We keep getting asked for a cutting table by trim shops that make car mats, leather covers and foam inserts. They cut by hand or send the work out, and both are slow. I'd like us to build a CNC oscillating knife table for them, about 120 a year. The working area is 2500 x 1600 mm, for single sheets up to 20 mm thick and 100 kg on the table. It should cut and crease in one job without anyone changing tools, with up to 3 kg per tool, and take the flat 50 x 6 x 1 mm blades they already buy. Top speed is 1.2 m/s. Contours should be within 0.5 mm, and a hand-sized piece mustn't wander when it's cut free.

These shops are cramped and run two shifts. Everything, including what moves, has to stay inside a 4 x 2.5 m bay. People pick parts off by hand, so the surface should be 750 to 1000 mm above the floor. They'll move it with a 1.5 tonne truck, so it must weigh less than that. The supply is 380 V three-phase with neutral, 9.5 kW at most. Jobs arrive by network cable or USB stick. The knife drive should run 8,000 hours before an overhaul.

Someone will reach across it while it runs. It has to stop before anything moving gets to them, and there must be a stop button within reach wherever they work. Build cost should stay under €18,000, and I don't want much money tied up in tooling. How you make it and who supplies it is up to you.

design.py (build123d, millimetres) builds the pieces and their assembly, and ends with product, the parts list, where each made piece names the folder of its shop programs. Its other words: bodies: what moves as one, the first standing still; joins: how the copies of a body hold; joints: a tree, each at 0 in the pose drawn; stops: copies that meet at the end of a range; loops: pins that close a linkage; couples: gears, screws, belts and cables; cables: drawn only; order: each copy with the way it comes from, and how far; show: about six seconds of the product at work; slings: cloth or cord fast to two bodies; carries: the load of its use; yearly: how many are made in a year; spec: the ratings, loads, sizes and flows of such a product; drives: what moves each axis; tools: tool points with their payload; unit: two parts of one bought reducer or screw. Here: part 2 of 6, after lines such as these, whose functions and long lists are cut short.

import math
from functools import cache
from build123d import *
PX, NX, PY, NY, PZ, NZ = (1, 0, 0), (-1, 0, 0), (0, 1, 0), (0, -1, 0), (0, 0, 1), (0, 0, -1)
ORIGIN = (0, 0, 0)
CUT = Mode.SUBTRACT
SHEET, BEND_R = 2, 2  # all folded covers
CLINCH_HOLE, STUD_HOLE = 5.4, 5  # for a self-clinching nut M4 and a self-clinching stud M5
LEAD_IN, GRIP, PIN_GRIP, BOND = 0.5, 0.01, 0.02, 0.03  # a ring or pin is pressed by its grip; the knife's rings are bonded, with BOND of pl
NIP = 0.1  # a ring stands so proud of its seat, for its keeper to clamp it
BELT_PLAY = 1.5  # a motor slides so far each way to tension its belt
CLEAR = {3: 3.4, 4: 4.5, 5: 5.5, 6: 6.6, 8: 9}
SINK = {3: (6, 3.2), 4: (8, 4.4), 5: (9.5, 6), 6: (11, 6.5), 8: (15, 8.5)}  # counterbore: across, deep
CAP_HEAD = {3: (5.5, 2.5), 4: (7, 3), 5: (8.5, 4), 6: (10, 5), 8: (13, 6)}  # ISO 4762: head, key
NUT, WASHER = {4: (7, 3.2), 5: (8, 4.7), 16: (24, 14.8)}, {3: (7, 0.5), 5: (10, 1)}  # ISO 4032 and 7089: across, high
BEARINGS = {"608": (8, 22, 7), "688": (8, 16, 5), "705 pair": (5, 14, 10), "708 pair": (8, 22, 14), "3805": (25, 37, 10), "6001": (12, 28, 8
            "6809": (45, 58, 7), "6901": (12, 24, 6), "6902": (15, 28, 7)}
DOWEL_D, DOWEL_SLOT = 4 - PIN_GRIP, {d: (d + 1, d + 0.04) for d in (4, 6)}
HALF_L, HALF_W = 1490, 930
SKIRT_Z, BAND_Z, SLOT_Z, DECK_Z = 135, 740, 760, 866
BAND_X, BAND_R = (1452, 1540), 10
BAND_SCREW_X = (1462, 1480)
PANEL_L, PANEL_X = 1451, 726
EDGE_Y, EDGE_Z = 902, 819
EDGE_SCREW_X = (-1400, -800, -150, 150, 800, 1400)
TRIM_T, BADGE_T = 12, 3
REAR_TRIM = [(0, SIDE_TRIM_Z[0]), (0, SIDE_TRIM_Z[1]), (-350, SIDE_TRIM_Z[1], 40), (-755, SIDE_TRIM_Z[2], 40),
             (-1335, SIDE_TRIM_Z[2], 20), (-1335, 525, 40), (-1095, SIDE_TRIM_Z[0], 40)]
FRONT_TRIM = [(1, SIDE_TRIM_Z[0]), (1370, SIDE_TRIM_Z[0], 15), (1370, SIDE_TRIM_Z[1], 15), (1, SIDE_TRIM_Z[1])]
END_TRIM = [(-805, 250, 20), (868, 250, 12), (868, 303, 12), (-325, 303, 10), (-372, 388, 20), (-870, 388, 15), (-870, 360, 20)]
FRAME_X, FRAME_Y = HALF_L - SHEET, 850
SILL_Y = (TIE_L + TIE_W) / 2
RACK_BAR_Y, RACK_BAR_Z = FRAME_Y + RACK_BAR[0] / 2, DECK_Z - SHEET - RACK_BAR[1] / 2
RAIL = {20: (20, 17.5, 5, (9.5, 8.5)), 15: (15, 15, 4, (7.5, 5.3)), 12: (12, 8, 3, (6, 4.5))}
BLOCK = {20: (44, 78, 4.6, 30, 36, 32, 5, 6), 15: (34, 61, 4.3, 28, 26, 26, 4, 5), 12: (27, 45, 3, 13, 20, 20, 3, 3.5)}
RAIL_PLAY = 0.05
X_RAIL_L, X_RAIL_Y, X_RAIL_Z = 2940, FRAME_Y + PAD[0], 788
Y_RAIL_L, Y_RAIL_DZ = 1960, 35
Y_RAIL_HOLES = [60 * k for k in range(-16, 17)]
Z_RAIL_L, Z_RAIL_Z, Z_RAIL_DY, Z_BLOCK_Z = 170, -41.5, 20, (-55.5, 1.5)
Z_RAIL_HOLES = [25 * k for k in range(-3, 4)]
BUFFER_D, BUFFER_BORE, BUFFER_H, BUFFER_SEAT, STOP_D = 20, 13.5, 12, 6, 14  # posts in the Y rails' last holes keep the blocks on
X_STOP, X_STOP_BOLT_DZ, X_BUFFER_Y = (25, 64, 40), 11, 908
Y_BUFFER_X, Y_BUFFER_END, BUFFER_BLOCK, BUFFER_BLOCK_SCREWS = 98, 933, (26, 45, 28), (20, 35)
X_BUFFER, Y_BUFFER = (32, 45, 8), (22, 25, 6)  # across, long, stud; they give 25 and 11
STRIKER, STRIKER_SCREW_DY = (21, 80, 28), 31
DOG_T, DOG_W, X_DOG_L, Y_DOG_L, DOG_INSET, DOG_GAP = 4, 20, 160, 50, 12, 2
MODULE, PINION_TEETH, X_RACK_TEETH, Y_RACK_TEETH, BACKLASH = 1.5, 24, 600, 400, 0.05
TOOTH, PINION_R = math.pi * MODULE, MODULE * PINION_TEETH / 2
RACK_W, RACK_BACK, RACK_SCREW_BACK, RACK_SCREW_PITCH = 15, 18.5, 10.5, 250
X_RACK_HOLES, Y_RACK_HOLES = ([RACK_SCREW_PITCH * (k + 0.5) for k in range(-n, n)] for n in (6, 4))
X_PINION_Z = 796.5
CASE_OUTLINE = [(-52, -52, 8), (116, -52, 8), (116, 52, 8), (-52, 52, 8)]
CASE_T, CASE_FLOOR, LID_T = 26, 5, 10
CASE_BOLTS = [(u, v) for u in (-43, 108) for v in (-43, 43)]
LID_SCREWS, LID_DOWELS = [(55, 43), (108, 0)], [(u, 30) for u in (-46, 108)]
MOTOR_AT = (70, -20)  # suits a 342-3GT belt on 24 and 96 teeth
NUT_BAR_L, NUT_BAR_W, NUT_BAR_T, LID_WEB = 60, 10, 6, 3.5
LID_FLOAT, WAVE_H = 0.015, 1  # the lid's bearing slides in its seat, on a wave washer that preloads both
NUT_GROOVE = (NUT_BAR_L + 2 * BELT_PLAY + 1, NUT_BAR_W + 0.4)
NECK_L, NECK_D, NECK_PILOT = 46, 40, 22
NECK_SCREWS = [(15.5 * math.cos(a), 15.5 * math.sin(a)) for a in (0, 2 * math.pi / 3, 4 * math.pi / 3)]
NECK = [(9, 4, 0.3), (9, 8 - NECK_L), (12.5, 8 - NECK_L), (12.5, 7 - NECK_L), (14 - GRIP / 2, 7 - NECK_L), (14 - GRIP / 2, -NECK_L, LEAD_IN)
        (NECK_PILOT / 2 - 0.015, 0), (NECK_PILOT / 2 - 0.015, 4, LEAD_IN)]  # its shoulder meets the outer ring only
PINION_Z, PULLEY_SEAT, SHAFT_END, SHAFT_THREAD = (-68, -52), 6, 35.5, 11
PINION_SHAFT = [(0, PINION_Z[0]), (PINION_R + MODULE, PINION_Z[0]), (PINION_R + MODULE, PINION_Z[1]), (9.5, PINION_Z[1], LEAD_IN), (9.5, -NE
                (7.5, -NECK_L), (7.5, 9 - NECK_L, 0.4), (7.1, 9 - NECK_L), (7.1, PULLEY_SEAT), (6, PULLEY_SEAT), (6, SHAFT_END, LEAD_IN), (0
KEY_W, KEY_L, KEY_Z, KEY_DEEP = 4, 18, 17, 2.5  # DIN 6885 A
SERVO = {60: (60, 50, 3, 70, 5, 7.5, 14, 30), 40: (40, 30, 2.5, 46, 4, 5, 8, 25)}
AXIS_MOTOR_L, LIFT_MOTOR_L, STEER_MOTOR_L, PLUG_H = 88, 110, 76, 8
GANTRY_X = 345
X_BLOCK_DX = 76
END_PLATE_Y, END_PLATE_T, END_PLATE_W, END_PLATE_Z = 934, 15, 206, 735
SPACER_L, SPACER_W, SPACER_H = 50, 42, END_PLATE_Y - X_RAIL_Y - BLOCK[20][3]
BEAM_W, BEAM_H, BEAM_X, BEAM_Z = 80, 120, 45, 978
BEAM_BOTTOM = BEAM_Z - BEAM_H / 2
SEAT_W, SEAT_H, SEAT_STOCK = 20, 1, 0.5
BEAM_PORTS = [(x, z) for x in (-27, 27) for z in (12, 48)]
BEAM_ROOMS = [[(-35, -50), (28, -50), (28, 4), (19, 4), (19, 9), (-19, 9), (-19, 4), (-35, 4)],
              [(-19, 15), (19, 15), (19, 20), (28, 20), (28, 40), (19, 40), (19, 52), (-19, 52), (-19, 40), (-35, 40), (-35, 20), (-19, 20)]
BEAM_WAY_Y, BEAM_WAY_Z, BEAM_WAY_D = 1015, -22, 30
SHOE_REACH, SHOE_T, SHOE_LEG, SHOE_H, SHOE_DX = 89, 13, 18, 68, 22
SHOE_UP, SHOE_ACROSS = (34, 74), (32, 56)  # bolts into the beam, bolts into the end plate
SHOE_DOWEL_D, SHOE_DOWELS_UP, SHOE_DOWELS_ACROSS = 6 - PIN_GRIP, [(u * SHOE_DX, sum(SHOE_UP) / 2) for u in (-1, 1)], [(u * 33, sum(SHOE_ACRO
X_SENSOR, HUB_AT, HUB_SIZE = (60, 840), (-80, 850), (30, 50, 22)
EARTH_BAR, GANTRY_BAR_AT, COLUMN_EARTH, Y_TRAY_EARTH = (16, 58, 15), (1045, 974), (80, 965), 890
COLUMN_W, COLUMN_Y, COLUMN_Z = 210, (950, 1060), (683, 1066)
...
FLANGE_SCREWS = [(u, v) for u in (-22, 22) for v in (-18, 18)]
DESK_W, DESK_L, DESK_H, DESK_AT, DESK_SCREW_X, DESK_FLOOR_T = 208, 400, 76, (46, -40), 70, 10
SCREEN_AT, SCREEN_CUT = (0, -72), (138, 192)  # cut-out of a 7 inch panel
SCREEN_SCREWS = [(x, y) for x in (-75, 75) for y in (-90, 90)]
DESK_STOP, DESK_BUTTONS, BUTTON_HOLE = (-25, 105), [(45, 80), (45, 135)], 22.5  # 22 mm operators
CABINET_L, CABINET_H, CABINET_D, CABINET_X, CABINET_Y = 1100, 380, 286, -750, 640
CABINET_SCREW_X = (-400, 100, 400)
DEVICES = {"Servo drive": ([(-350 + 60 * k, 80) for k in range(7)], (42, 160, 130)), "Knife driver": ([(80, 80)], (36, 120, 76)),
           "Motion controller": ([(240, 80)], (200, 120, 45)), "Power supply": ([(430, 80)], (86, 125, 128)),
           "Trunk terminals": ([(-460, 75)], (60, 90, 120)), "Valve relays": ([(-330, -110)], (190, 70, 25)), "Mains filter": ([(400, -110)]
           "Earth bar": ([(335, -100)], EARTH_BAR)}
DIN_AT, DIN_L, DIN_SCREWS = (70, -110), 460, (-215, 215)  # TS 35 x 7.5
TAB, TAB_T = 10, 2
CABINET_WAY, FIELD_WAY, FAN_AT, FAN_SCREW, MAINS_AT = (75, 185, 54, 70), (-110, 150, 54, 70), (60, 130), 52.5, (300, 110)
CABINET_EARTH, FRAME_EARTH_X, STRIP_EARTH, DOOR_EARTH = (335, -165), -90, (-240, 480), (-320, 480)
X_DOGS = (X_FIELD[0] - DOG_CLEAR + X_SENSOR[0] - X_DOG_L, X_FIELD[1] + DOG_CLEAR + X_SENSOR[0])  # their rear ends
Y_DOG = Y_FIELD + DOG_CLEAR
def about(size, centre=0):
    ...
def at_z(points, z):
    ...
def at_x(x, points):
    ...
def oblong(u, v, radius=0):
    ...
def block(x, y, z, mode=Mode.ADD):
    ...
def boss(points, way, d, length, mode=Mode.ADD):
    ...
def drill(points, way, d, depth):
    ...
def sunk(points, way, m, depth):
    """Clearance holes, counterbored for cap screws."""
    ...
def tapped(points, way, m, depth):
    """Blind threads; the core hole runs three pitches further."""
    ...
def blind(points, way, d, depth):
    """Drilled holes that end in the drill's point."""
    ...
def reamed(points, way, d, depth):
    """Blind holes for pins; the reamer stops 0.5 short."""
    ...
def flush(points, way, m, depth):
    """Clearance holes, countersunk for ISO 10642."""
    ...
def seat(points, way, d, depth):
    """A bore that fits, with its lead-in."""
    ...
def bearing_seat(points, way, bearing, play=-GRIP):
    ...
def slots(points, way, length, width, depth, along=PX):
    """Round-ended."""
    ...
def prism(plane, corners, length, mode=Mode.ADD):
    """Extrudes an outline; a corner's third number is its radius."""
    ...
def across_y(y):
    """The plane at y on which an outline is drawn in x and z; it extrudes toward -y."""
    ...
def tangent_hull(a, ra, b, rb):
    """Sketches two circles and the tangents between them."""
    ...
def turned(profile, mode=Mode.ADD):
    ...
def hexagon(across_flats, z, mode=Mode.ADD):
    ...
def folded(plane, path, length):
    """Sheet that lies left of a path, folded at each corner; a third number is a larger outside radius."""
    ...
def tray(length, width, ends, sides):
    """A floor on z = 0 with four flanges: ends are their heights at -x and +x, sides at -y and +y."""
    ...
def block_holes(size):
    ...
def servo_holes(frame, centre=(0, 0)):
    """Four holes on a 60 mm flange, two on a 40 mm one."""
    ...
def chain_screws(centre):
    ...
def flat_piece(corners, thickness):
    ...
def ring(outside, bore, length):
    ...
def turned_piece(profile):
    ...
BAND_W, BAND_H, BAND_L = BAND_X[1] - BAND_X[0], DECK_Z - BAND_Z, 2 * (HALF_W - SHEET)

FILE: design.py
def make_band():
    with BuildPart() as part:
        folded(across_y(BAND_L / 2), [(HALF_L - BAND_X[1], 0), (0, 0), (0, BAND_H, BAND_R), (-BAND_W, BAND_H)], BAND_L)
        prism(Plane.XY.offset(BAND_H - SHEET), oblong((-BAND_W - 10, FRAME_X + 0.5 - BAND_X[1]), about(2 * FRAME_Y + 1), 2), SHEET, CUT)  # round the deck, under the felt
        drill([(x - BAND_X[1], s * RACK_BAR_Y, BAND_H) for x in BAND_SCREW_X for s in (-1, 1)], NZ, CLEAR[4], SHEET)
    return part.part


def make_band_cap():
    return flat_piece([(-BAND_W, 0), (0, 0, BEND_R + SHEET), (0, BAND_H, BAND_R), (-BAND_W, BAND_H)], SHEET)


X_DOG_HOLES = sorted(s * (end + DOG_INSET) for s in (-1, 1) for end in X_DOGS)
X_DOG_SCREWS, Y_DOG_SCREWS = [x - X_DOGS[0] for x in X_DOG_HOLES[:2]], (DOG_INSET, Y_DOG_L - DOG_INSET)


def make_edge_cover():
    with BuildPart() as part:
        folded(Plane.YZ.offset(-PANEL_L), [(0, EDGE_Z - DECK_Z), (0, 0), (FRAME_Y + 1 - EDGE_Y, 0)], 2 * PANEL_L)
        drill([(x, RACK_BAR_Y - EDGE_Y, 0) for x in EDGE_SCREW_X], NZ, CLEAR[4], SHEET)
        drill([(x, 0, X_SENSOR[1] - DECK_Z) for x in X_DOG_HOLES], NY, CLINCH_HOLE, SHEET)
    return part.part


def dog(length, screws):
    """Long enough to hold its sensor on until the buffer has bottomed."""
    with BuildPart() as part:
        prism(Plane.XY, oblong((0, length), about(DOG_W), 2), DOG_T)
        flush([(x, 0, DOG_T) for x in screws], NZ, 4, DOG_T)
    return part.part


def make_x_dog():
    return dog(X_DOG_L, X_DOG_SCREWS)


def make_y_dog():
    return dog(Y_DOG_L, Y_DOG_SCREWS)


def make_rear_side_trim():
    return flat_piece(REAR_TRIM, TRIM_T)


def make_front_side_trim():
    return flat_piece(FRONT_TRIM, TRIM_T)


def make_end_trim():
    return flat_piece(END_TRIM, TRIM_T)


def make_guard_trim():
    return flat_piece(GUARD_TRIM, BADGE_T)


def make_column_trim():
    return flat_piece(COLUMN_TRIM, BADGE_T)


def make_head_trim():
    return flat_piece(HEAD_TRIM, BADGE_T)


X_CHAIN_FIXED, X_CHAIN_MOVING = (X_CHAIN_AT[0] - run - CHAIN_TONGUE / 2 for run in X_CHAIN_RUNS[::-1])
Y_CHAIN_FIXED, Y_CHAIN_MOVING = (Y_CHAIN_AT[1] + run + CHAIN_TONGUE / 2 for run in Y_CHAIN_RUNS[::-1])


def make_x_tray():
    with BuildPart() as part:
        folded(Plane.YZ.offset(X_TRAY_X[0]), [(SHEET, -34), (SHEET, -SHEET), (X_TRAY_W, -SHEET), (X_TRAY_W, 22)], X_TRAY_X[1] - X_TRAY_X[0])
        drill([(x, 0, X_TRAY_SCREW_Z - X_TRAY_Z) for x in X_TRAY_SCREWS], PY, CLEAR[4], SHEET)
        drill([(X_CHAIN_FIXED, y - HALF_W, 0) for y in chain_screws(X_CHAIN_AT[1])], NZ, CLINCH_HOLE, SHEET)
        drill([(X_TRAY_EARTH[0], X_TRAY_EARTH[1] - HALF_W, 0)], NZ, STUD_HOLE, SHEET)
    return part.part


def make_cabinet():
    with BuildPart() as part:
        tray(CABINET_L, CABINET_H, (CABINET_D, CABINET_D), (CABINET_D, CABINET_D))
        drill(at_z(device_screws() + [(DIN_AT[0] + x, DIN_AT[1]) for x in DIN_SCREWS], 0), PZ, CLINCH_HOLE, SHEET)
        drill([(x, -CABINET_H / 2, SILL_Y - CABINET_Y) for x in CABINET_SCREW_X], PY, CLEAR[5], SHEET)
        drill([(*CABINET_EARTH, 0)], PZ, STUD_HOLE, SHEET)
        drill([(MAINS_AT[0], -CABINET_H / 2, MAINS_AT[1])], PY, 25.5, SHEET)
        for y, z, w, h in (CABINET_WAY, FIELD_WAY):
            prism(Plane.YZ.offset(-CABINET_L / 2), oblong(about(w, y), about(h, z), 10), SHEET, CUT)
        with BuildSketch(Plane.YZ.offset(CABINET_L / 2)), Locations(FAN_AT), GridLocations(11, 0, 9, 1):  # the fan's grille
            SlotOverall(90, 7, rotation=90)
        extrude(amount=-SHEET, mode=CUT)
        with BuildSketch(across_y(-CABINET_H / 2)), Locations((-350, 85)), GridLocations(14, 0, 16, 1):  # air inlet
            SlotOverall(90, 7, rotation=90)
        extrude(amount=-SHEET, mode=CUT)
        drill(at_x(CABINET_L / 2, fan_screws(FAN_AT)), NX, CLINCH_HOLE, SHEET)
    return part.part


def device_screws():
    return [(x, y + s * (size[1] + TAB) / 2) for places, size in DEVICES.values() for x, y in places for s in (-1, 1)]


def fan_screws(centre):
    return [(centre[0] + u * FAN_SCREW, centre[1] + v * FAN_SCREW) for u in (-1, 1) for v in (-1, 1)]


# ================================================================ console
ARM_TANGENT = ARM_R * math.tan(math.radians(90 - TILT) / 2)


def make_console_arm():
    with BuildPart() as part:
        rise = ARM_RISE + ARM_STUB
        with BuildLine(Plane.XZ):
            FilletPolyline((0, 0), (ARM_REACH, 0), (ARM_REACH + rise * math.sin(math.radians(TILT)), rise * math.cos(math.radians(TILT))), radius=ARM_R)
        with BuildSketch(Plane.YZ):
            Circle(ARM_D / 2)
            Circle(ARM_D / 2 - ARM_WALL, mode=CUT)
        sweep()
    return part.part


def make_arm_socket():
    return ring(SOCKET_D, SOCKET_D - 2 * SOCKET_WALL, SOCKET_L)


def make_arm_flange():
    with BuildPart() as part:
        prism(Plane.XY, oblong(about(FLANGE_W), about(FLANGE_W), 8), FLANGE_T)
        drill([ORIGIN], PZ, ARM_D + 0.4, FLANGE_T)
        drill(at_z(FLANGE_SCREWS, 0), PZ, CLEAR[5], FLANGE_T)
    return part.part


DESK_SCREW_Z = DESK_FLOOR_T / 2


def make_console_floor():
    with BuildPart() as part:
        y = DESK_L / 2 - SHEET
        prism(Plane.XY, oblong(about(DESK_W - 5), (-y, y), 3), DESK_FLOOR_T)
        drill([(-DESK_AT[0], -DESK_AT[1], 0)], PZ, ARM_D + 2, DESK_FLOOR_T)
        drill([(u - DESK_AT[0], v - DESK_AT[1], 0) for u, v in FLANGE_SCREWS], PZ, 5, DESK_FLOOR_T)
        for s in (-1, 1):
            tapped([(u * DESK_SCREW_X, s * y, DESK_SCREW_Z) for u in (-1, 1)], (0, -s, 0), 4, 10)
    return part.part


def make_console():
    """Lies on its face, so x runs the other way."""
    with BuildPart() as part:
        tray(DESK_W, DESK_L, (DESK_H, DESK_H), (DESK_H, DESK_H))
        prism(Plane.XY, oblong(about(SCREEN_CUT[0], -SCREEN_AT[0]), about(SCREEN_CUT[1], SCREEN_AT[1]), 2), SHEET, CUT)
        drill([(-SCREEN_AT[0] - x, SCREEN_AT[1] + y, 0) for x, y in SCREEN_SCREWS], PZ, CLEAR[3], SHEET)
        drill([(-x, y, 0) for x, y in (DESK_STOP, *DESK_BUTTONS)], PZ, BUTTON_HOLE, SHEET)
        drill([(s * DESK_SCREW_X, -DESK_L / 2, DESK_H - DESK_SCREW_Z) for s in (-1, 1)], PY, CLEAR[4], DESK_L)
    return part.part


# ================================================================ gantry
def beam_outline(stock=0):
    """Section in x and z; the two rail seats stand proud of the front."""
    x, z = BEAM_W / 2, BEAM_H / 2
    seats = [p for c in (-Y_RAIL_DZ, Y_RAIL_DZ) for low, high in [about(SEAT_W, c)] for p in ((x - SEAT_H, low), (x + stock, low), (x + stock, high), (x - SEAT_H, high))]
    return [(-x, -z), (x - SEAT_H, -z), *seats, (x - SEAT_H, z), (-x, z)]


Y_TRAY_SCREW_Z = Y_TRAY_Z + 33


def make_beam():
    with BuildPart() as part:
        x, z = BEAM_W / 2, BEAM_H / 2
        prism(across_y(BEAM_L / 2), beam_outline(), BEAM_L)
        for room in BEAM_ROOMS:
            prism(across_y(BEAM_L / 2), room, BEAM_L, CUT)
        drill([(x, y, s * Y_RAIL_DZ) for y in Y_RAIL_HOLES for s in (-1, 1)], NX, 4, 12)
        drill([(x, s * (Y_DOG + y), 0) for s in (-1, 1) for y in Y_DOG_SCREWS], NX, 4, 12)
        drill([(x, s * (Y_BUFFER_END + y), 0) for s in (-1, 1) for y in BUFFER_BLOCK_SCREWS], NX, 6, 12)
        drill([(Y_RACK_X - RACK_SCREW_BACK - BEAM_X, y, z) for y in Y_RACK_HOLES], NZ, 5, 8)
        drill([(u * SHOE_DX, s * (END_PLATE_Y - y), -z) for u in (-1, 1) for s in (-1, 1) for y in SHOE_UP], PZ, 6, 10)
        drill([(u, s * (END_PLATE_Y - y), -z) for s in (-1, 1) for u, y in SHOE_DOWELS_UP], PZ, SHOE_DOWEL_D, 10)
        drill([(-x, GANTRY_BAR_AT[0], GANTRY_BAR_AT[1] + s * (EARTH_BAR[1] + TAB) / 2 - BEAM_Z) for s in (-1, 1)], PX, 4, 5)  # earth bar, on a masked face
        drill([(-x, y, Y_TRAY_SCREW_Z - BEAM_Z) for y in Y_TRAY_SCREWS], PX, 5, 5)
        drill([(-x, s * BEAM_WAY_Y, BEAM_WAY_Z) for s in (-1, 1)], PX, BEAM_WAY_D, 5)
        for s in (-1, 1):
            tapped([(u, s * BEAM_L / 2, v) for u, v in BEAM_PORTS], (0, -s, 0), 8, 19)
    return part.part


SHOE_SEATS = [([(u, -y, 0) for u, y in SHOE_DOWELS_UP], NZ, SHOE_T), ([(u, 0, -z) for u, z in SHOE_DOWELS_ACROSS], NY, SHOE_LEG)]  # under the beam, and against the end plate


def make_beam_shoe():
    """The corner between beam and end plate is its origin."""
    with BuildPart() as part:
        prism(Plane.YZ.offset(-BEAM_W / 2), [(0, 0), (-SHOE_REACH, 0), (-SHOE_REACH, -SHOE_T), (-SHOE_LEG, -SHOE_T, 3), (-SHOE_LEG, -SHOE_H), (0, -SHOE_H)], BEAM_W)
        sunk([(u * SHOE_DX, -y, -SHOE_T) for u in (-1, 1) for y in SHOE_UP], PZ, 6, SHOE_T)
        drill([(u * SHOE_DX, 0, -z) for u in (-1, 1) for z in SHOE_ACROSS], NY, CLEAR[8], SHOE_LEG)
        for (hole, slot), into, depth in SHOE_SEATS:  # four dowels keep the gantry square
            drill([hole], into, 6, depth)
            slots([slot], into, *DOWEL_SLOT[6], depth)
    return part.part


def make_end_plate():
    """Lies flat, with the pinion's axis at the origin and y upward."""
    with BuildPart() as part:
        prism(Plane.XY, oblong(about(END_PLATE_W), (END_PLATE_Z - X_PINION_Z, BEAM_BOTTOM - X_PINION_Z), 4), END_PLATE_T)
        drill([ORIGIN], PZ, NECK_D + 2, END_PLATE_T)
        drill([(v, u, 0) for u, v in CASE_BOLTS], PZ, 6, END_PLATE_T)
        drill([(s * X_BLOCK_DX + u, X_RAIL_Z - X_PINION_Z + v, 0) for s in (-1, 1) for u, v in block_holes(20)], PZ, CLEAR[5], END_PLATE_T)
        drill([(BEAM_X + u * SHOE_DX, BEAM_BOTTOM - z - X_PINION_Z, 0) for u in (-1, 1) for z in SHOE_ACROSS], PZ, 8, END_PLATE_T)
        drill([(X_SENSOR[0], X_SENSOR[1] - X_PINION_Z, 0)], PZ, 8, END_PLATE_T)  # M8 x 1
        drill([(HUB_AT[0], HUB_AT[1] + s * (HUB_SIZE[1] + TAB) / 2 - X_PINION_Z, 0) for s in (-1, 1)], PZ, 4, END_PLATE_T)
        drill([(BEAM_X + u, BEAM_BOTTOM - z - X_PINION_Z, 0) for u, z in SHOE_DOWELS_ACROSS], PZ, SHOE_DOWEL_D, END_PLATE_T)
        drill([(LOW_EYE_X, EYE_Z - X_PINION_Z, 0)], PZ, EYE_HOLE, END_PLATE_T)
        drill([(x, EYE_BRACKET_Z - X_PINION_Z, 0) for x in EYE_BRACKET_SCREWS], PZ, 4, END_PLATE_T)
    return part.part


def make_block_spacer():
    with BuildPart() as part:
        block(about(SPACER_L), about(SPACER_W), (0, SPACER_H))
        drill(at_z(block_holes(20), 0), PZ, CLEAR[5], SPACER_H)
    return part.part


def make_gear_case():
    with BuildPart() as part:
        prism(Plane.XY, CASE_OUTLINE, CASE_T)
        extrude(Pos(0, 0, CASE_FLOOR) * tangent_hull((0, 0), 49, MOTOR_AT, 17), CASE_T, mode=CUT)
        drill([ORIGIN], PZ, NECK_PILOT, CASE_FLOOR)
        flush(at_z(NECK_SCREWS, CASE_FLOOR), NZ, 4, CASE_FLOOR)
        drill(at_z(CASE_BOLTS, 0), PZ, 7, CASE_T)  # the play sets the mesh
        tapped(at_z(LID_SCREWS, CASE_T), NZ, 5, 12)
        drill(at_z(LID_DOWELS, 0), PZ, DOWEL_D, CASE_T)
    return part.part


NUT_BARS = [(MOTOR_AT[0], v) for _, v in servo_holes(60, MOTOR_AT)[:2]]


def make_gear_lid():
    with BuildPart() as part:
        prism(Plane.XY, CASE_OUTLINE, LID_T)
        drill([ORIGIN], PZ, 20, LID_T)
        seat([(0, 0, LID_T)], NZ, BEARINGS["6901"][1] + LID_FLOAT, BEARINGS["6901"][2] + WAVE_H)
        slots([(*MOTOR_AT, 0)], PZ, SERVO[60][1] + 2 * BELT_PLAY, SERVO[60][1], LID_T)  # pilot of a 60 mm servo
        slots(at_z(servo_holes(60, MOTOR_AT), 0), PZ, CLEAR[5] + 2 * BELT_PLAY, CLEAR[5], LID_T)
        slots(at_z(NUT_BARS, 0), PZ, *NUT_GROOVE, LID_T - LID_WEB)
        drill(at_z(CASE_BOLTS, 0), PZ, 7, LID_T)
        drill(at_z(LID_SCREWS, 0), PZ, CLEAR[5], LID_T)
        drill(at_z(LID_DOWELS[:1], 0), PZ, 4, LID_T)
        slots(at_z(LID_DOWELS[1:], 0), PZ, *DOWEL_SLOT[4], LID_T)
    return part.part


def make_nut_bar():
    with BuildPart() as part:
        with BuildSketch():
            SlotOverall(NUT_BAR_L, NUT_BAR_W)
        extrude(amount=NUT_BAR_T)
        drill([(u, 0, 0) for u, _ in servo_holes(60)[::2]], PZ, 5, NUT_BAR_T)
    return part.part


def stop_profile(size):
    """Its spigot fills a counterbore of the rail, so that the screw takes no bending."""
    _, _, m, (across, deep) = RAIL[size]
    bore, spigot, head, end = CLEAR[m] / 2, across / 2 - 0.05, SINK[m][0] / 2, 1 - deep
    return [(bore, end), (spigot, end, 0.3), (spigot, 0), (STOP_D / 2, 0), (STOP_D / 2, BUFFER_H, LEAD_IN), (head, BUFFER_H), (head, BUFFER_SEAT), (bore, BUFFER_SEAT)]


def make_x_stop():
    """Stands on the rail pad; its buffer looks toward -x."""
    thick, reach, high = X_STOP
    with BuildPart() as part:
        prism(Plane.XY.offset(-high / 2), oblong(about(thick), (0, reach)), high)
        sunk([(0, reach, s * X_STOP_BOLT_DZ) for s in (-1, 1)], NY, 8, reach)
        tapped([(-thick / 2, X_BUFFER_Y - X_RAIL_Y, 0)], PX, X_BUFFER[2], 12)
    return part.part


Y_BUFFER_H = Y_BUFFER_X - (BEAM_X + BEAM_W / 2 - SEAT_H)


def make_buffer_block():
    """Lies on the beam's face, between the rails; its buffer looks toward -x."""
    high, length, width = BUFFER_BLOCK
    with BuildPart() as part:
        block((0, length), about(width), (0, high))
        sunk([(x, 0, high) for x in BUFFER_BLOCK_SCREWS], NZ, 6, high)
        tapped([(0, 0, Y_BUFFER_H)], PX, Y_BUFFER[2], 9)
    return part.part


def make_y_stop():
    return turned_piece(stop_profile(15))


def make_bearing_neck():
    with BuildPart() as part:
        turned(NECK)
        tapped(at_z(NECK_SCREWS, 0), NZ, 4, 9)
    return part.part


def involute_gap():
    """One tooth gap of the pinion, centred half a pitch from +x."""
    base, root, tip = PINION_R * math.cos(math.radians(20)), PINION_R - 1.25 * MODULE, PINION_R + MODULE + 0.3
    roll = lambda r: math.tan(math.acos(base / r)) - math.acos(base / r)
    half = lambda r: (TOOTH / 2 + BACKLASH) / (2 * PINION_R) + roll(max(r, base)) - roll(PINION_R)
    radii = [root] + [base + (tip - base) * k / 6 for k in range(7)]
    flanks = [[(r * math.cos(a), r * math.sin(a)) for r in radii for a in [math.pi / PINION_TEETH + s * half(r)]] for s in (-1, 1)]
    with BuildSketch() as gap:
        with BuildLine():
            for flank in flanks:
                Line(*flank[:2])
                Spline(*flank[1:])
            Line(flanks[0][0], flanks[1][0])
            Line(flanks[0][-1], flanks[1][-1])
        make_face()
    return gap.sketch


def make_pinion_shaft():
    gap = involute_gap()
    with BuildPart() as part:
        turned(PINION_SHAFT)
        with BuildSketch(Plane.XY.offset(PINION_Z[0])):
            with PolarLocations(0, PINION_TEETH):
                add(gap)
        extrude(amount=PINION_Z[1] - PINION_Z[0], mode=CUT)
        with BuildSketch(Plane.YZ.offset(6 - KEY_DEEP)):
            with Locations((0, KEY_Z)):
                SlotOverall(KEY_L, KEY_W - 2 * GRIP, rotation=90)
        extrude(amount=KEY_W, mode=CUT)
        tapped([(0, 0, SHAFT_END)], NZ, 5, SHAFT_THREAD)
    return part.part

def make_column_cover():
    """Lies on its outer face, y upward."""
    with BuildPart() as part:
        deep = COLUMN_Y[1] - COLUMN_Y[0]
        tray(COLUMN_W, COLUMN_H, (deep, deep), (deep, COLUMN_Y[1] - COLUMN_SLANT[-1][0]))
        slant = [(z - COLUMN_MID, COLUMN_Y[1] - y) for y, z in COLUMN_SLANT]
        prism(Plane.YZ.offset(-COLUMN_W / 2), [*slant, (COLUMN_H / 2, slant[-1][1]), (COLUMN_H / 2, deep)], COLUMN_W, CUT)
        prism(Plane.XY, oblong(about(HATCH[0]), about(HATCH[1], HATCH_Z - COLUMN_MID), 8), SHEET, CUT)
        block(about(COLUMN_W), about(EYE_BRACKET_W + 4, EYE_BRACKET_Z - COLUMN_MID), (deep - EYE_BRACKET_T - 1, deep), CUT)  # for the eye's bracket
        drill([(s * (BEAM_X + x), BEAM_Z + z - COLUMN_MID, 0) for s in (-1, 1) for x, z in BEAM_PORTS], PZ, CLEAR[8], SHEET)
        drill([(s * GUARD_WAY_X, GUARD_Z - COLUMN_MID, 0) for s in (-1, 1)], PZ, GUARD_WAY_D, SHEET)
        drill([(-COLUMN_W / 2, z - COLUMN_MID, COLUMN_Y[1] - HOOD_SCREW_Y) for z in HOOD_SCREW_Z], PX, CLINCH_HOLE, COLUMN_W)
        drill([(X_CHAIN_MOVING - GANTRY_X, -COLUMN_H / 2, COLUMN_Y[1] - y) for y in chain_screws(X_CHAIN_AT[1])], PY, CLINCH_HOLE, SHEET)
        drill([(COLUMN_EARTH[0], -COLUMN_H / 2, COLUMN_Y[1] - COLUMN_EARTH[1])], PY, STUD_HOLE, SHEET)
        prism(across_y(SHEET - COLUMN_H / 2), oblong(about(PANEL_WAY[2], COLUMN_WAY_X), about(PANEL_WAY[3], COLUMN_Y[1] - X_CHAIN_AT[1]), 10), SHEET, CUT)  # cable way
    return part.part


HOOD_MID = sum(HOOD_Z) / 2


def make_motor_hood():
    with BuildPart() as part:
        deep = HOOD_Y - COLUMN_Y[1]
        tray(COLUMN_W + 2 * SHEET, HOOD_Z[1] - HOOD_Z[0], (deep + HOOD_LAP, deep + HOOD_LAP), (deep, deep))
        drill([(-COLUMN_W, z - HOOD_MID, HOOD_Y - HOOD_SCREW_Y) for z in HOOD_SCREW_Z], PX, CLEAR[4], 2 * COLUMN_W)
    return part.part


GUARD_SCREW_Z = GUARD_LIP - 6


def make_guard_arm():
    with BuildPart() as part:
        tray(GUARD_L, GUARD_H, (GUARD_D, GUARD_D), (GUARD_D, GUARD_D))
        drill([(GUARD_L / 2, 0, GUARD_BUTTON)], NX, BUTTON_HOLE, SHEET)
        drill([(s * GUARD_SCREW_X, -GUARD_H / 2, GUARD_D - GUARD_SCREW_Z) for s in (-1, 1)], PY, CLEAR[4], GUARD_H)
    return part.part


def make_guard_back():
    with BuildPart() as part:
        y = GUARD_H / 2 - SHEET
        folded(Plane.YZ.offset(2.5 - GUARD_L / 2), [(-y, GUARD_LIP), (-y, 0), (y, 0), (y, GUARD_LIP)], GUARD_L - 5)
        drill([(BEAM_X + x - GUARD_X, BEAM_Z + z - GUARD_Z, 0) for x, z in BEAM_PORTS], PZ, CLEAR[8], SHEET)
        drill([(GUARD_WAY_X - GUARD_X, 0, 0)], PZ, GUARD_WAY_D, SHEET)
        drill([(GUARD_EYE, 0, 0)], PZ, EYE_HOLE, SHEET)  # M12 light-beam sensor
        drill([(s * GUARD_SCREW_X, -y, GUARD_SCREW_Z) for s in (-1, 1)], PY, CLINCH_HOLE, 2 * y)
    return part.part


FRONT_EYE_SCREWS = [(FRONT_EYE_X + s * FRONT_EYE_SCREW_DX, EYE_Z) for s in (-1, 1)]


def make_eye_bracket():
    """Drawn in x and z of the gantry; it runs below the table's edge and takes the front light beam ahead of the tools"""
    (low, high), (neck, front) = about(EYE_BRACKET_W, EYE_BRACKET_Z), about(FRONT_EYE[0], FRONT_EYE_X)
    rear, top = EYE_BRACKET_SCREWS[0] - 8, EYE_Z + FRONT_EYE[1] / 2
    with BuildPart() as part:
        prism(Plane.XY, [(rear, low, 4), (front, low, 15), (front, top, 4), (neck, top, 4), (neck, high, 10), (rear, high, 4)], EYE_BRACKET_T)
        drill([(x, EYE_BRACKET_Z, 0) for x in EYE_BRACKET_SCREWS], PZ, CLEAR[4], EYE_BRACKET_T)
        drill(at_z(FRONT_EYE_SCREWS, 0), PZ, 3, EYE_BRACKET_T)
    return part.part


def make_y_tray():
    with BuildPart() as part:
        folded(across_y(Y_TRAY_L / 2), [(-Y_TRAY_W, 16), (-Y_TRAY_W, -SHEET), (0, -SHEET), (0, 46)], Y_TRAY_L)
        drill([(0, 0, Y_TRAY_SCREW_Z - Y_TRAY_Z)], NX, CLEAR[5], SHEET)
        slots([(0, y, Y_TRAY_SCREW_Z - Y_TRAY_Z) for y in Y_TRAY_SCREWS if y], NX, Y_TRAY_SLOT, CLEAR[5], SHEET, PY)
        drill([(x - BEAM_X + BEAM_W / 2, Y_CHAIN_FIXED, 0) for x in chain_screws(Y_CHAIN_AT[0])], NZ, CLINCH_HOLE, SHEET)
        drill([(Y_CHAIN_AT[0] - BEAM_X + BEAM_W / 2, Y_TRAY_EARTH, 0)], NZ, STUD_HOLE, SHEET)
    return part.part


# ================================================================ head
STATION_Y = (-STATION_DY, STATION_DY)
Y_BLOCK_SCREWS = [(y + u, z + v) for y, z in Y_BLOCKS for u, v in block_holes(15)]
THRUST_SCREWS = [(y, THRUST_BAR_Z + THRUST_BAR_T / 2) for y in BAR_SCREWS]
MOTOR_BAR_SCREWS = [(y, MOTOR_BAR_Z + MOTOR_BAR_T / 2) for y in BAR_SCREWS]
FOOT_SCREWS = [(y, FOOT_BAR_Z + FOOT_BAR_T / 2) for y in FOOT_BAR_SCREWS]
SHELF_BOLTS = [(y, SHELF_Z + SHELF_T / 2) for y in SHELF_SCREWS]
PLATE_DOWELS = [(y, z) for y in BAR_DOWELS for z in (FOOT_SCREWS[0][1], THRUST_SCREWS[0][1], MOTOR_BAR_SCREWS[0][1])]  # they line up the ball screws' seats
STRIKER_SCREWS = [(s * STRIKER_SCREW_DY, BEAM_Z - HEAD_Z) for s in (-1, 1)]


def make_carriage_plate():
    with BuildPart() as part:
        prism(Plane.YZ.offset(-PLATE_T), oblong(about(PLATE_W), PLATE_Z, 3), PLATE_T)
        sunk(at_x(0, Y_BLOCK_SCREWS), NX, 4, PLATE_T)
        sunk(at_x(0, SHELF_BOLTS + STRIKER_SCREWS), NX, 5, PLATE_T)
        drill(at_x(0, PLATE_DOWELS), NX, DOWEL_D, PLATE_T)
        drill([(0, y + u, v) for y in STATION_Y for u, v in HOLDER_SCREWS], NX, 10, PLATE_T)  # the holders' screws go in through these
        sunk(at_x(-PLATE_T, FOOT_SCREWS), PX, 4, PLATE_T)
        sunk(at_x(-PLATE_T, THRUST_SCREWS + MOTOR_BAR_SCREWS), PX, 5, PLATE_T)
        drill([(0, y + s * Z_RAIL_DY, Z_RAIL_Z + z) for y in STATION_Y for s in (-1, 1) for z in Z_RAIL_HOLES], NX, 3, PLATE_T)
        drill([(0, 0, BEAM_Z - HEAD_Z)], NX, 8, PLATE_T)  # M8 x 1
        for s in (-1, 1):
            tapped([(-PLATE_T / 2, s * PLATE_W / 2, z) for z in COVER_SCREW_Z], (0, -s, 0), 4, 10)
    return part.part


def make_striker():
    """Lies on the plate's back, between the guide blocks and round the sensor's nut."""
    high, length, width = STRIKER
    with BuildPart() as part:
        block(about(length), about(width), (0, high))
        drill([ORIGIN], PZ, 18, high)
        tapped([(s * STRIKER_SCREW_DY, 0, 0) for s in (-1, 1)], PZ, 5, 12)
    return part.part


def make_gearbox_shelf():
    with BuildPart() as part:
        prism(Plane.XY, oblong((SHELF_X, -PLATE_T), about(SHELF_W), 2), SHELF_T)
        drill([(*Y_PINION, 0)], PZ, NECK_D + 2, SHELF_T)
        drill([(Y_PINION[0] - v, Y_PINION[1] + u, 0) for u, v in CASE_BOLTS], PZ, 6, SHELF_T)
        tapped([(-PLATE_T, y, SHELF_T / 2) for y in SHELF_SCREWS], NX, 5, 12)
        tapped([(SHELF_X, y, SHELF_T / 2) for y in BRACKET_SCREWS], PX, 4, 10)
    return part.part


HEAD_CHAIN_SCREWS = [(x - HEAD_X, Y_CHAIN_MOVING - HEAD_Y) for x in chain_screws(Y_CHAIN_AT[0])]
STANDOFFS = [(BOARD_AT[0] + x, BOARD_AT[1] + y) for x, y in BOARD_HOLES]


def make_chain_bracket():
    with BuildPart() as part:
        folded(across_y(BRACKET_Y[1]), [(BRACKET_X, BRACKET_Z), (SHELF_X, BRACKET_Z), (SHELF_X, SHELF_Z + SHELF_T)], BRACKET_Y[1] - BRACKET_Y[0])
        drill([(SHELF_X, y, SHELF_Z + SHELF_T / 2) for y in BRACKET_SCREWS], NX, CLEAR[4], SHEET)
        drill(at_z(HEAD_CHAIN_SCREWS, BRACKET_Z), PZ, CLINCH_HOLE, SHEET)
        drill([(*HEAD_EARTH, BRACKET_Z)], PZ, STUD_HOLE, SHEET)
        drill(at_z(STANDOFFS, BRACKET_Z), PZ, 4.2, SHEET)  # clinch standoffs M3
    return part.part


def make_junction_board():
    with BuildPart() as part:
        prism(Plane.XY, oblong(*map(about, BOARD_SIZE)), BOARD_T)
        drill(at_z(BOARD_HOLES, 0), PZ, 3.2, BOARD_T)
    return part.part


def dowel_seats(ys, x, z):
    """A hole and a slot, in a face that looks toward -x."""
    reamed([(x, ys[0], z)], PX, 4, DOWEL_DEEP + 1)
    slots([(x, ys[1], z)], PX, *DOWEL_SLOT[4], DOWEL_DEEP + 1, PY)


def make_foot_bar():
    with BuildPart() as part:
        prism(Plane.XY, FOOT_BAR, FOOT_BAR_T)
        drill([(SCREW_X, y, 0) for y in STATION_Y], PZ, 13, FOOT_BAR_T)
        bearing_seat([(SCREW_X, y, FOOT_BAR_T) for y in STATION_Y], NZ, "688")
        drill([(*LASER_AT, 0)], PZ, 12.1, FOOT_BAR_T)
        drill([(LASER_AT[0], FOOT_BAR[0][1], FOOT_BAR_T / 2)], PY, 3, 5)
        tapped([(0, y, FOOT_BAR_T / 2) for y in FOOT_BAR_SCREWS], PX, 4, 11)
        dowel_seats(BAR_DOWELS, 0, FOOT_BAR_T / 2)
    return part.part


def lift_bar(thickness):
    prism(Plane.XY, [(0, -BAR_W / 2), (BAR_X, -BAR_W / 2, 6), (BAR_X, BAR_W / 2, 6), (0, BAR_W / 2)], thickness)
    tapped([(0, y, thickness / 2) for y in BAR_SCREWS], PX, 5, 12)
    dowel_seats(BAR_DOWELS, 0, thickness / 2)
    drill([(BAR_WAY_X, 0, 0)], PZ, 12, thickness)  # cable way


def make_thrust_bar():
    with BuildPart() as part:
        lift_bar(THRUST_BAR_T)
        drill([(SCREW_X, y, 0) for y in STATION_Y], PZ, 18, THRUST_BAR_T)
        seat([(SCREW_X, y, THRUST_BAR_T) for y in STATION_Y], NZ, BEARINGS["708 pair"][1], BEARINGS["708 pair"][2] - NIP)
        tapped([(SCREW_X, y + s * KEEPER_DY, THRUST_BAR_T) for y in STATION_Y for s in (-1, 1)], NZ, 4, 10)
        drill([(Z_SENSOR[0], s * Z_SENSOR[1], 0) for s in (-1, 1)], PZ, 8, THRUST_BAR_T)  # M8 x 1
    return part.part


def make_motor_bar():
    with BuildPart() as part:
        lift_bar(MOTOR_BAR_T)
        seat([(SCREW_X, y, MOTOR_BAR_T) for y in STATION_Y], NZ, SERVO[40][1], MOTOR_BAR_T)  # pilot of a 40 mm servo
        drill([(*p, 0) for y in STATION_Y for p in servo_holes(40, (SCREW_X, y))], PZ, 4, MOTOR_BAR_T)
    return part.part


def make_thrust_keeper():
    with BuildPart() as part:
        prism(Plane.XY, oblong(about(28), about(2 * KEEPER_DY + 12), 6), SHEET)
        drill([ORIGIN], PZ, 18, SHEET)
        drill([(0, s * KEEPER_DY, 0) for s in (-1, 1)], PZ, CLEAR[4], SHEET)
    return part.part


Z_BLOCK_SCREWS = [(s * Z_RAIL_DY + v, z + u) for s in (-1, 1) for z in Z_BLOCK_Z for u, v in block_holes(12)]


def make_slide_plate():
    with BuildPart() as part:
        block((BLOCK[12][3], HOLDER_X), about(SLIDE_W), SLIDE_Z)
        sunk(at_x(HOLDER_X, Z_BLOCK_SCREWS), NX, 3, SLIDE_T)
        drill(at_x(HOLDER_X, HOLDER_SCREWS), NX, CLEAR[5], SLIDE_T)
        drill(at_x(HOLDER_X, HOLDER_DOWELS), NX, DOWEL_D, SLIDE_T)
    return part.part


STEER_MOTOR_SCREWS = servo_holes(40, (STEER_X, 0))


def make_tool_holder():
    with BuildPart() as part:
        front, y, c = TOOL_X + HOLDER_NOSE, HOLDER_W / 2, HOLDER_CHAMFER
        prism(Plane.XY.offset(-HOLDER_H), [(HOLDER_X, -y), (front - c, -y), (front, c - y), (front, y - c), (front - c, y), (HOLDER_X, y)], HOLDER_H)
        drill([(TOOL_X, 0, 0)], NZ, 54, HOLDER_H)
        seat([(TOOL_X, 0, 0)], NZ, BEARINGS["6809"][1], -SLEEVE_SEAT)
        seat([(SCREW_X, 0, 0)], NZ, NUT_D, HOLDER_H)  # SFU1205 nut
        prism(Plane.XY.offset(-HOLDER_H), oblong(about(POCKET_W, STEER_X), about(POCKET_W), 8.5), HOLDER_H - POCKET_ROOF, CUT)
        slots([(STEER_X, 0, -POCKET_ROOF)], PZ, SERVO[40][1] + 2 * BELT_PLAY, SERVO[40][1], SERVO[40][2] + 0.2)  # pilot of a 40 mm servo
        drill([(STEER_X, 0, 0)], NZ, 14, POCKET_ROOF)
        slots(at_z(STEER_MOTOR_SCREWS, 0), NZ, CLEAR[4] + 2 * BELT_PLAY, CLEAR[4], POCKET_ROOF)
        slots(at_z(STEER_MOTOR_SCREWS, 0), NZ, *STEER_NUT_SEAT)
        tapped([(TOOL_X + POST_X, s * POST_DY, 0) for s in (-1, 1)], NZ, 6, 12)
        tapped([(SCREW_X, s * NUT_SCREW_DY, 0) for s in (-1, 1)], NZ, 4, 10)
        tapped([(TOOL_X + u, v, 0) for u, v in RING_SCREWS], NZ, 3, 8)
        tapped([(TOOL_X + INDEX_AT[0], INDEX_AT[1], -HOLDER_H)], PZ, 3, 8)
        tapped(at_x(HOLDER_X, HOLDER_SCREWS), PX, 5, 14)
        dowel_seats([y for y, _ in HOLDER_DOWELS], HOLDER_X, HOLDER_DOWELS[0][1])
    return part.part


def make_sleeve_keeper():
    with BuildPart() as part:
        prism(Plane.XY, oblong(about(64), about(64), 12), SHEET)
        drill([ORIGIN], PZ, 54, SHEET)
        drill(at_z(RING_SCREWS, 0), PZ, CLEAR[3], SHEET)
    return part.part


def make_steering_sleeve():
    with BuildPart() as part:
        turned(SLEEVE)
        block(about(CLOCK_SLOT), (0, SLEEVE_R + 1), (CLOCK_END, SLEEVE_TOP), CUT)
        drill([(0, 0, CLOCK_END)], PY, CLOCK_SLOT, SLEEVE_R + 1)
        drill([(0, 0, SLEEVE_TOP + 1)], PY, CLOCK_FLARE, SLEEVE_R + 1)  # leads the pin in
        block(about(INDEX_W), (0, 25), (SLEEVE_END, INDEX_Z), CUT)
        drill([(0, 0, INDEX_Z)], PY, INDEX_W, 25)
    return part.part


def make_outer_spacer():
    return turned_piece(OUTER_SPACER)


def make_tool_collar():
    """Knurled; drawn up to 3 N m with a pin spanner, against a hook spanner on the sleeve's nut."""
    with BuildPart() as part:
        turned(COLLAR)
        for x, y, _ in (PX, PY, NX, NY):
            blind([(x * COLLAR_R, y * COLLAR_R, sum(COLLAR_Z) / 2)], (-x, -y, 0), *SPANNER_HOLE)
    return part.part


def head_side():
    prism(Plane.XY, COVER, SHEET)
    drill([(-PLATE_T / 2, z, 0) for z in COVER_SCREW_Z], PZ, CLEAR[4], SHEET)


def make_head_side():
    with BuildPart() as part:
        head_side()
    return part.part


def make_head_chain_side():
    with BuildPart() as part:
        head_side()
        prism(Plane.XY, oblong(about(CHAIN_W + 6, Y_CHAIN_AT[0] - HEAD_X), (-20, BRACKET_Z + SHEET + CHAIN_H + 3), 3), SHEET, CUT)
    return part.part


def make_head_front():
    with BuildPart() as part:
        prism(Plane.XY, oblong(about(PLATE_W), (COVER_LIP_Z, COVER[1][1])), SHEET)
        prism(Plane.XY, oblong(WINDOW_Y, (0, WINDOW_Z), 15), SHEET, CUT)
        drill([(*KNIFE_SOCKET_AT, 0)], PZ, KNIFE_SOCKET_M + 0.5, SHEET)
    return part.part


def make_head_back():
    with BuildPart() as part:
        folded(across_y(PLATE_W / 2), [(COVER[1][0] - SHEET, COVER[1][1]), *COVER[2:]], PLATE_W)
    return part.part


# ================================================================ tools
def make_knife_barrel():
    with BuildPart() as part:
        turned(BARREL)
        reamed([(0, TOOL_R, CLOCK_Z)], NY, CLOCK_D, CLOCK_DEEP)
        drill([(-TOOL_R, 0, GUIDE_KEY_Z)], PX, GUIDE_KEY_D, 2 * TOOL_R)  # the fork is driven out through it
    return part.part


def make_guide_key():
    with BuildPart() as part:
        turned(GUIDE_KEY)
        block(about(GUIDE_KEY_D + 2), about(GUIDE_SLOT), (GUIDE_ROOT, GUIDE_KEY_L), CUT)
    return part.part


def make_nose_cap():
    with BuildPart() as part:
        turned(NOSE)
        drill([(0, 0, NOSE_SCREW_Z)], PX, 3, 15)
        drill([(0, 0, CLAMP_SCREW_Z)], PY, 5.5, 15)  # for the blade's key
    return part.part


def make_knife_shaft():
    with BuildPart() as part:
        turned(KNIFE_SHAFT)
        block(about(BLADE_SEAT), (-BLADE_T / 2, 5), (SHAFT_FOOT, BLADE_TOP), CUT)  # holds a 6 x 1 blade by both edges
        drill([(0, -BLADE_T / 2, BLADE_TOP)], PY, BLADE_SEAT, 5)
        for s in (-1, 1):
            with BuildSketch(across_y(s * FLATS_W / 2)), Locations((0, sum(FLATS_Z) / 2)):
                SlotOverall(FLATS_Z[1] - FLATS_Z[0], FLATS_RUN, rotation=90)
            extrude(amount=-4 * s, mode=CUT)
        drill([(0, -4, CLAMP_SCREW_Z)], PY, *DIMPLE)  # a second set screw in it keeps the clamp up while the blade is changed
        tapped([(0, 0, KNIFE_SHAFT[-1][1])], NZ, 3, 7)
    return part.part


def make_blade_clamp():
    with BuildPart() as part:
        turned(BLADE_CLAMP)
        drill([(0, 0, CLAMP_SCREW_Z)], PY, 4, CLAMP_R)
        drill([(0, 0, CLAMP_SCREW_Z)], NY, 3, CLAMP_R)
    return part.part


def make_clevis():
    with BuildPart() as part:
        turned(CLEVIS)
        block(about(CLEVIS_SLOT), about(20), (CLEVIS_FLOOR, CLEVIS_Z[1]), CUT)
        drill([(-10, 0, WRIST_Z)], PX, WRIST_D - PIN_GRIP, 20)
    return part.part


def make_connecting_rod():
    with BuildPart() as part:
        extrude(tangent_hull((0, 0), 16.5, (ROD_L, 0), 6), ROD_T)
        bearing_seat([(0, 0, ROD_T)], NZ, "6001", BOND)
        drill([(ROD_L, 0, 0)], PZ, 8, ROD_T)
    return part.part


def make_eccentric():
    with BuildPart() as part:
        turned(ECCENTRIC)
        hub, top = ECCENTRIC[-2][:2]
        block((ECCENTRIC_FLAT, hub), about(2 * hub), (ROD_T + 1.5, top), CUT)  # balances hub, journal, bearing and big end: 52 g mm
        drill([(-THROW, 0, 0)], PZ, KNIFE_MOTOR_SHAFT, top)
        drill([(0, 0, ECCENTRIC_SCREW_Z)], NX, 3, hub)
    return part.part


def make_crank_housing():
    with BuildPart() as part:
        deep, rear = HOUSING_X[1] - HOUSING_X[0], (HOUSING_X[0], 0, CRANK_Z)
        block(HOUSING_X, about(HOUSING_W), HOUSING_Z)
        drill([rear], PX, CRANK_ROOM, deep - HOUSING_WALL)
        seat([rear], PX, CAP_D, CAP_L)
        drill([rear], PX, KNIFE_PILOT, deep)
        drill([(0, 0, HOUSING_Z[0])], PZ, THROAT, HOUSING_Z[1] - HOUSING_Z[0])
        bearing_seat([(0, 0, HOUSING_Z[0])], PZ, "3805", BOND)
        drill(at_x(HOUSING_X[0], KNIFE_MOTOR_SCREWS), PX, CLEAR[4], deep)
    return part.part


def make_bearing_cap():
    """Carries the free end of the motor's shaft."""
    return turned_piece(BEARING_CAP)


def make_crank_cover():
    with BuildPart() as part:
        folded(across_y(HOUSING_W / 2), [(POST_X - 8, COVER_FOOT_Z), (HOUSING_X[0], COVER_FOOT_Z), (HOUSING_X[0], HOUSING_Z[1])], HOUSING_W)
        drill(at_x(HOUSING_X[0], KNIFE_MOTOR_SCREWS), NX, CLEAR[4], SHEET)
        prism(Plane.XY.offset(COVER_FOOT_Z), oblong((POST_X - 8, POST_X + 7), about(2 * POST_DY + 14), 3), SHEET)
        slots([(POST_X, s * POST_DY, COVER_FOOT_Z) for s in (-1, 1)], PZ, *STOPPER_SLOT, SHEET)  # two posts keep the housing from steering
    return part.part


def make_creaser_holder():
    with BuildPart() as part:
        turned(CREASER)
        block(about(40), about(FORK_SLOT), (FORK_END, FORK_ROOF), CUT)
        drill([(0, -15, WHEEL_Z)], PY, 5 - PIN_GRIP, 30)
        reamed([(0, TOOL_R, CLOCK_Z)], NY, CLOCK_D, CLOCK_DEEP)
    return part.part


def make_creasing_wheel():
    return turned_piece(WHEEL)


# ================================================================ bought parts
@cache
def make_fastener(title):
    """Screws, pins and nuts by their standard's name."""
    standard, size = title.split()
    m, *rest = (float(n) for n in size.lstrip("M").split("x"))
    length = rest[0] if rest else 0
    with BuildPart() as part:
        tip = [(0, -length), (m / 2, -length, min(0.12 * m, 0.6))]
        if standard == "ISO4762":
            head, key = CAP_HEAD[m]
            turned([*tip, (m / 2, 0), (head / 2, 0), (head / 2, m, 0.08 * m), (0, m)])
            hexagon(key, (0.45 * m, m), CUT)
        elif standard == "ISO7380":
            head, high = (10.5 if m == 6 else 1.9 * m) / 2, 0.55 * m
            turned([*tip, (m / 2, 0), (head, 0), (head, 0.15 * high), (0.9 * head, 0.4 * high), (0.41 * head, high), (0, high)])
            hexagon(0.6 * m, (0.35 * high, high), CUT)
        elif standard == "ISO10642":
            turned([*tip, (m / 2, -0.62 * m), (1.12 * m, 0), (0, 0)])
            hexagon(0.6 * m, (-0.44 * m, 0), CUT)
        elif standard == "ISO4026":
            turned([*tip, (m / 2, 0), (0, 0)])
            hexagon(m / 2, (-0.39 * length, 0), CUT)
        elif standard == "ISO2338":
            turned([(0, 0), (m / 2, 0, m / 10), (m / 2, length, m / 10), (0, length)])
        elif standard == "ISO7089":
            turned([(m / 2 + 0.03 * m, 0), (WASHER[m][0] / 2, 0), (WASHER[m][0] / 2, WASHER[m][1]), (m / 2 + 0.03 * m, WASHER[m][1])])
        elif standard == "CLINCH":
            turned([(m / 2, -0.9), (CLINCH_HOLE / 2, -0.9), (CLINCH_HOLE / 2, 0), (3.95, 0), (3.95, 2), (m / 2, 2)])
        elif standard == "STUD":
            turned([(0, 0), (m / 2, 0), (m / 2, length, 0.6), (0, length)])
        elif standard == "STANDOFF":
            turned([(m / 2, 0), (2.1, 0), (2.1, length), (m / 2, length)])
        else:
            flats, high = NUT[m] if standard == "ISO4032" else (1.5 * m, m / 2)
            hexagon(flats, (0, high))
            drill([ORIGIN], PZ, m, m)
    return part.part


def make_hardened_pin(d, length):
    return make_fastener(f"ISO2338 {d}x{length}")


def make_inner_ring(name):
    bore, outside, width = BEARINGS[name]
    return ring(bore + 0.32 * (outside - bore), bore, width)


def make_outer_ring(name):
    bore, outside, width = BEARINGS[name]
    r = (bore + 0.32 * (outside - bore)) / 2 + 0.25
    return turned_piece([(r, 0), (outside / 2, 0, 0.3), (outside / 2, width, 0.3), (r, width)])


def rail_section(size, play=0):
    w, h = RAIL[size][:2]
    half = [(w / 2, 0), (w / 2, 0.3 * h), (0.39 * w, 0.45 * h), (0.39 * w, 0.62 * h), (w / 2, 0.77 * h), (w / 2, h + play)]
    return [(y + play, z) for y, z in half] + [(-y - play, z) for y, z in half[::-1]]


def make_rail(size, length, holes):
    _, high, m, sink = RAIL[size]
    with BuildPart() as part:
        prism(Plane.YZ.offset(-length / 2), rail_section(size), length)
        drill([(x, 0, high) for x in holes], NZ, 6 if m == 5 else m + 0.5, high)
        drill([(x, 0, high) for x in holes], NZ, *sink)
    return part.part


def make_guide_block(size):
    width, length, low, high, _, _, m, deep = BLOCK[size]
    with BuildPart() as part:
        block(about(0.68 * length), about(width), (low, high))
        block(about(length), about(width - 1), (low, high - 0.6))  # ball returns and wipers
        prism(Plane.YZ.offset(-length), rail_section(size, RAIL_PLAY), 2 * length, CUT)
        drill(at_z(block_holes(size), high), NZ, m, deep + 0.5)
    return part.part


def make_rack(count, holes):
    """The pitch line lies on x; it ends in the middle of a gap."""
    slope = math.tan(math.radians(20))
    tooth = [(s * (TOOTH / 4 - y * slope), y) for s, y in ((-1, -1.25 * MODULE), (-1, MODULE), (1, MODULE), (1, -1.25 * MODULE))]
    end = count * TOOTH / 2
    teeth = [((k + 0.5) * TOOTH - end + x, y) for k in range(count) for x, y in tooth]
    with BuildPart() as part:
        prism(Plane.XY, [(-end, -RACK_BACK), (-end, -1.25 * MODULE), *teeth, (end, -1.25 * MODULE), (end, -RACK_BACK)], RACK_W)
        sunk([(x, -RACK_SCREW_BACK, RACK_W) for x in holes], NZ, 5, RACK_W)
    return part.part


def make_servo(frame, length, plug):
    """Its flange lies on z = 0; the plug looks toward -x."""
    side, pilot, pilot_h, circle, m, flange, shaft, _ = SERVO[frame]
    a, b = side / 2, circle / 2 * math.sqrt(0.5) - m - 0.5
    with BuildPart() as part:
        prism(Plane.XY, oblong(about(side), about(side), 3), flange)
        prism(Plane.XY, [(c * u - s * v, s * u + c * v) for c, s in ((1, 0), (0, 1), (-1, 0), (0, -1)) for u, v in ((a, -b), (a, b), (b + 2, b), (b, b + 2))], length)
        boss([ORIGIN], NZ, pilot - 0.04, pilot_h)
        block((-a - PLUG_H, -a), about(16), about(10, plug))
        drill(at_z(servo_holes(frame), 0), PZ, CLEAR[m], flange)
        drill([(0, 0, -pilot_h)], PZ, shaft + 0.1, length - 6)
        drill([(0, 0, flange + 2)], PZ, side / 2 + 1, length / 2)
    return part.part


def make_rotor(frame, length):
    side, _, _, _, _, flange, shaft, reach = SERVO[frame]
    core = (flange + 2.1, flange + 1.9 + length / 2)
    return turned_piece([(0, -reach), (shaft / 2, -reach, LEAD_IN), (shaft / 2, core[0]), (side / 4, core[0]), (side / 4, core[1]), (shaft / 2, core[1]), (shaft / 2, length - 12), (0, length - 12)])

def pulley_r(teeth):
    """Over the teeth of a pulley of 3 mm pitch."""
    return 3 * teeth / (2 * math.pi) - 0.38


def pulley_teeth(teeth, z):
    r = pulley_r(teeth) - 0.25
    drill([(r * math.cos(2 * math.pi * k / teeth), r * math.sin(2 * math.pi * k / teeth), z[0]) for k in range(teeth)], PZ, 1.8, z[1] - z[0])


AXIS_BELT_Z, STEER_BELT_Z = (7, 23), (4, 14)
MOTOR_PULLEY_SCREW, STEER_PULLEY_SCREW, SLEEVE_PULLEY_SCREW = (14, 28), (7, 17.3), (28, 17)  # hub radius, height


def make_drive_pulley(teeth, bore, z, screw, m, ways=(PX,)):
    """Flanged on its hub's side only, so that it slides into the belt; the large pulley has the other flange."""
    r, hub = pulley_r(teeth), screw[0]
    with BuildPart() as part:
        turned([(bore / 2, z[0] - 0.5), (r - 1.2, z[0] - 0.5), (r, z[0]), (r, z[1]), (r + 2.2, z[1]), (r + 2.2, z[1] + 1), (hub, z[1] + 1), (hub, screw[1] + m), (bore / 2, screw[1] + m)])
        pulley_teeth(teeth, (z[0] - 1, z[1]))
        for way in ways:
            drill([(0, 0, screw[1])], way, m, hub)
    return part.part


def make_gear_pulley():
    r, (low, high), top = pulley_r(96), AXIS_BELT_Z, CASE_T + LID_T - BEARINGS["6901"][2]
    with BuildPart() as part:
        turned([(6, PULLEY_SEAT), (12, PULLEY_SEAT), (12, low + 5), (r - 6, low + 5), (r - 6, low - 1), (r + 2, low - 1), (r + 2, low), (r, low), (r, high),
                (r - 6, high), (r - 6, high - 5), (12, high - 5), (12, high), (9.3, high), (9.3, top - 0.5), (7.9, top - 0.5), (7.9, top), (6, top)])
        pulley_teeth(96, AXIS_BELT_Z)
        block((0, 7.7), about(KEY_W), (0, top), CUT)
    return part.part


def make_sleeve_pulley():
    r, (low, high), hub = pulley_r(60), STEER_BELT_Z, SLEEVE_PULLEY_SCREW[0]
    with BuildPart() as part:
        turned([(SLEEVE_R, NIP), (24.5, NIP), (24.5, low - 1), (r + 2, low - 1), (r + 2, low), (r, low), (r, high), (hub, high), (hub, 20), (SLEEVE_R, 20)])
        pulley_teeth(60, STEER_BELT_Z)
        drill([(0, 0, SLEEVE_PULLEY_SCREW[1])], PX, 3, hub)
    return part.part


def make_belt(large, small, motor, z):
    """Its back only, without the teeth"""
    with BuildPart() as part:
        for grow, mode in ((1.2, Mode.ADD), (0, CUT)):
            extrude(Pos(0, 0, z[0] + 0.5) * tangent_hull((0, 0), pulley_r(large) + grow, motor, pulley_r(small) + grow), z[1] - z[0] - 1, mode=mode)
    return part.part


def make_wave_washer():
    """As fitted, and without its waves"""
    return ring(BEARINGS["6901"][1] - 0.4, 20.4, WAVE_H)


def make_key():
    with BuildPart() as part:
        with BuildSketch(Plane.YZ.offset(6 - KEY_DEEP)):
            with Locations((0, KEY_Z)):
                SlotOverall(KEY_L, KEY_W, rotation=90)
        extrude(amount=KEY_W)
    return part.part


def make_ball_screw():
    low, high = FOOT_BAR_Z + FOOT_BAR_T + 1, THRUST_TOP + NIP - BEARINGS["708 pair"][2]
    end, step = COUPLING_BORES[0] / 2, THRUST_TOP + 10
    return turned_piece([(0, low - 8), (4, low - 8, LEAD_IN), (4, low), (6, low), (6, high), (4, high), (4, step, LEAD_IN), (end, step), (end, COUPLING_Z + 11, LEAD_IN), (0, COUPLING_Z + 11)])
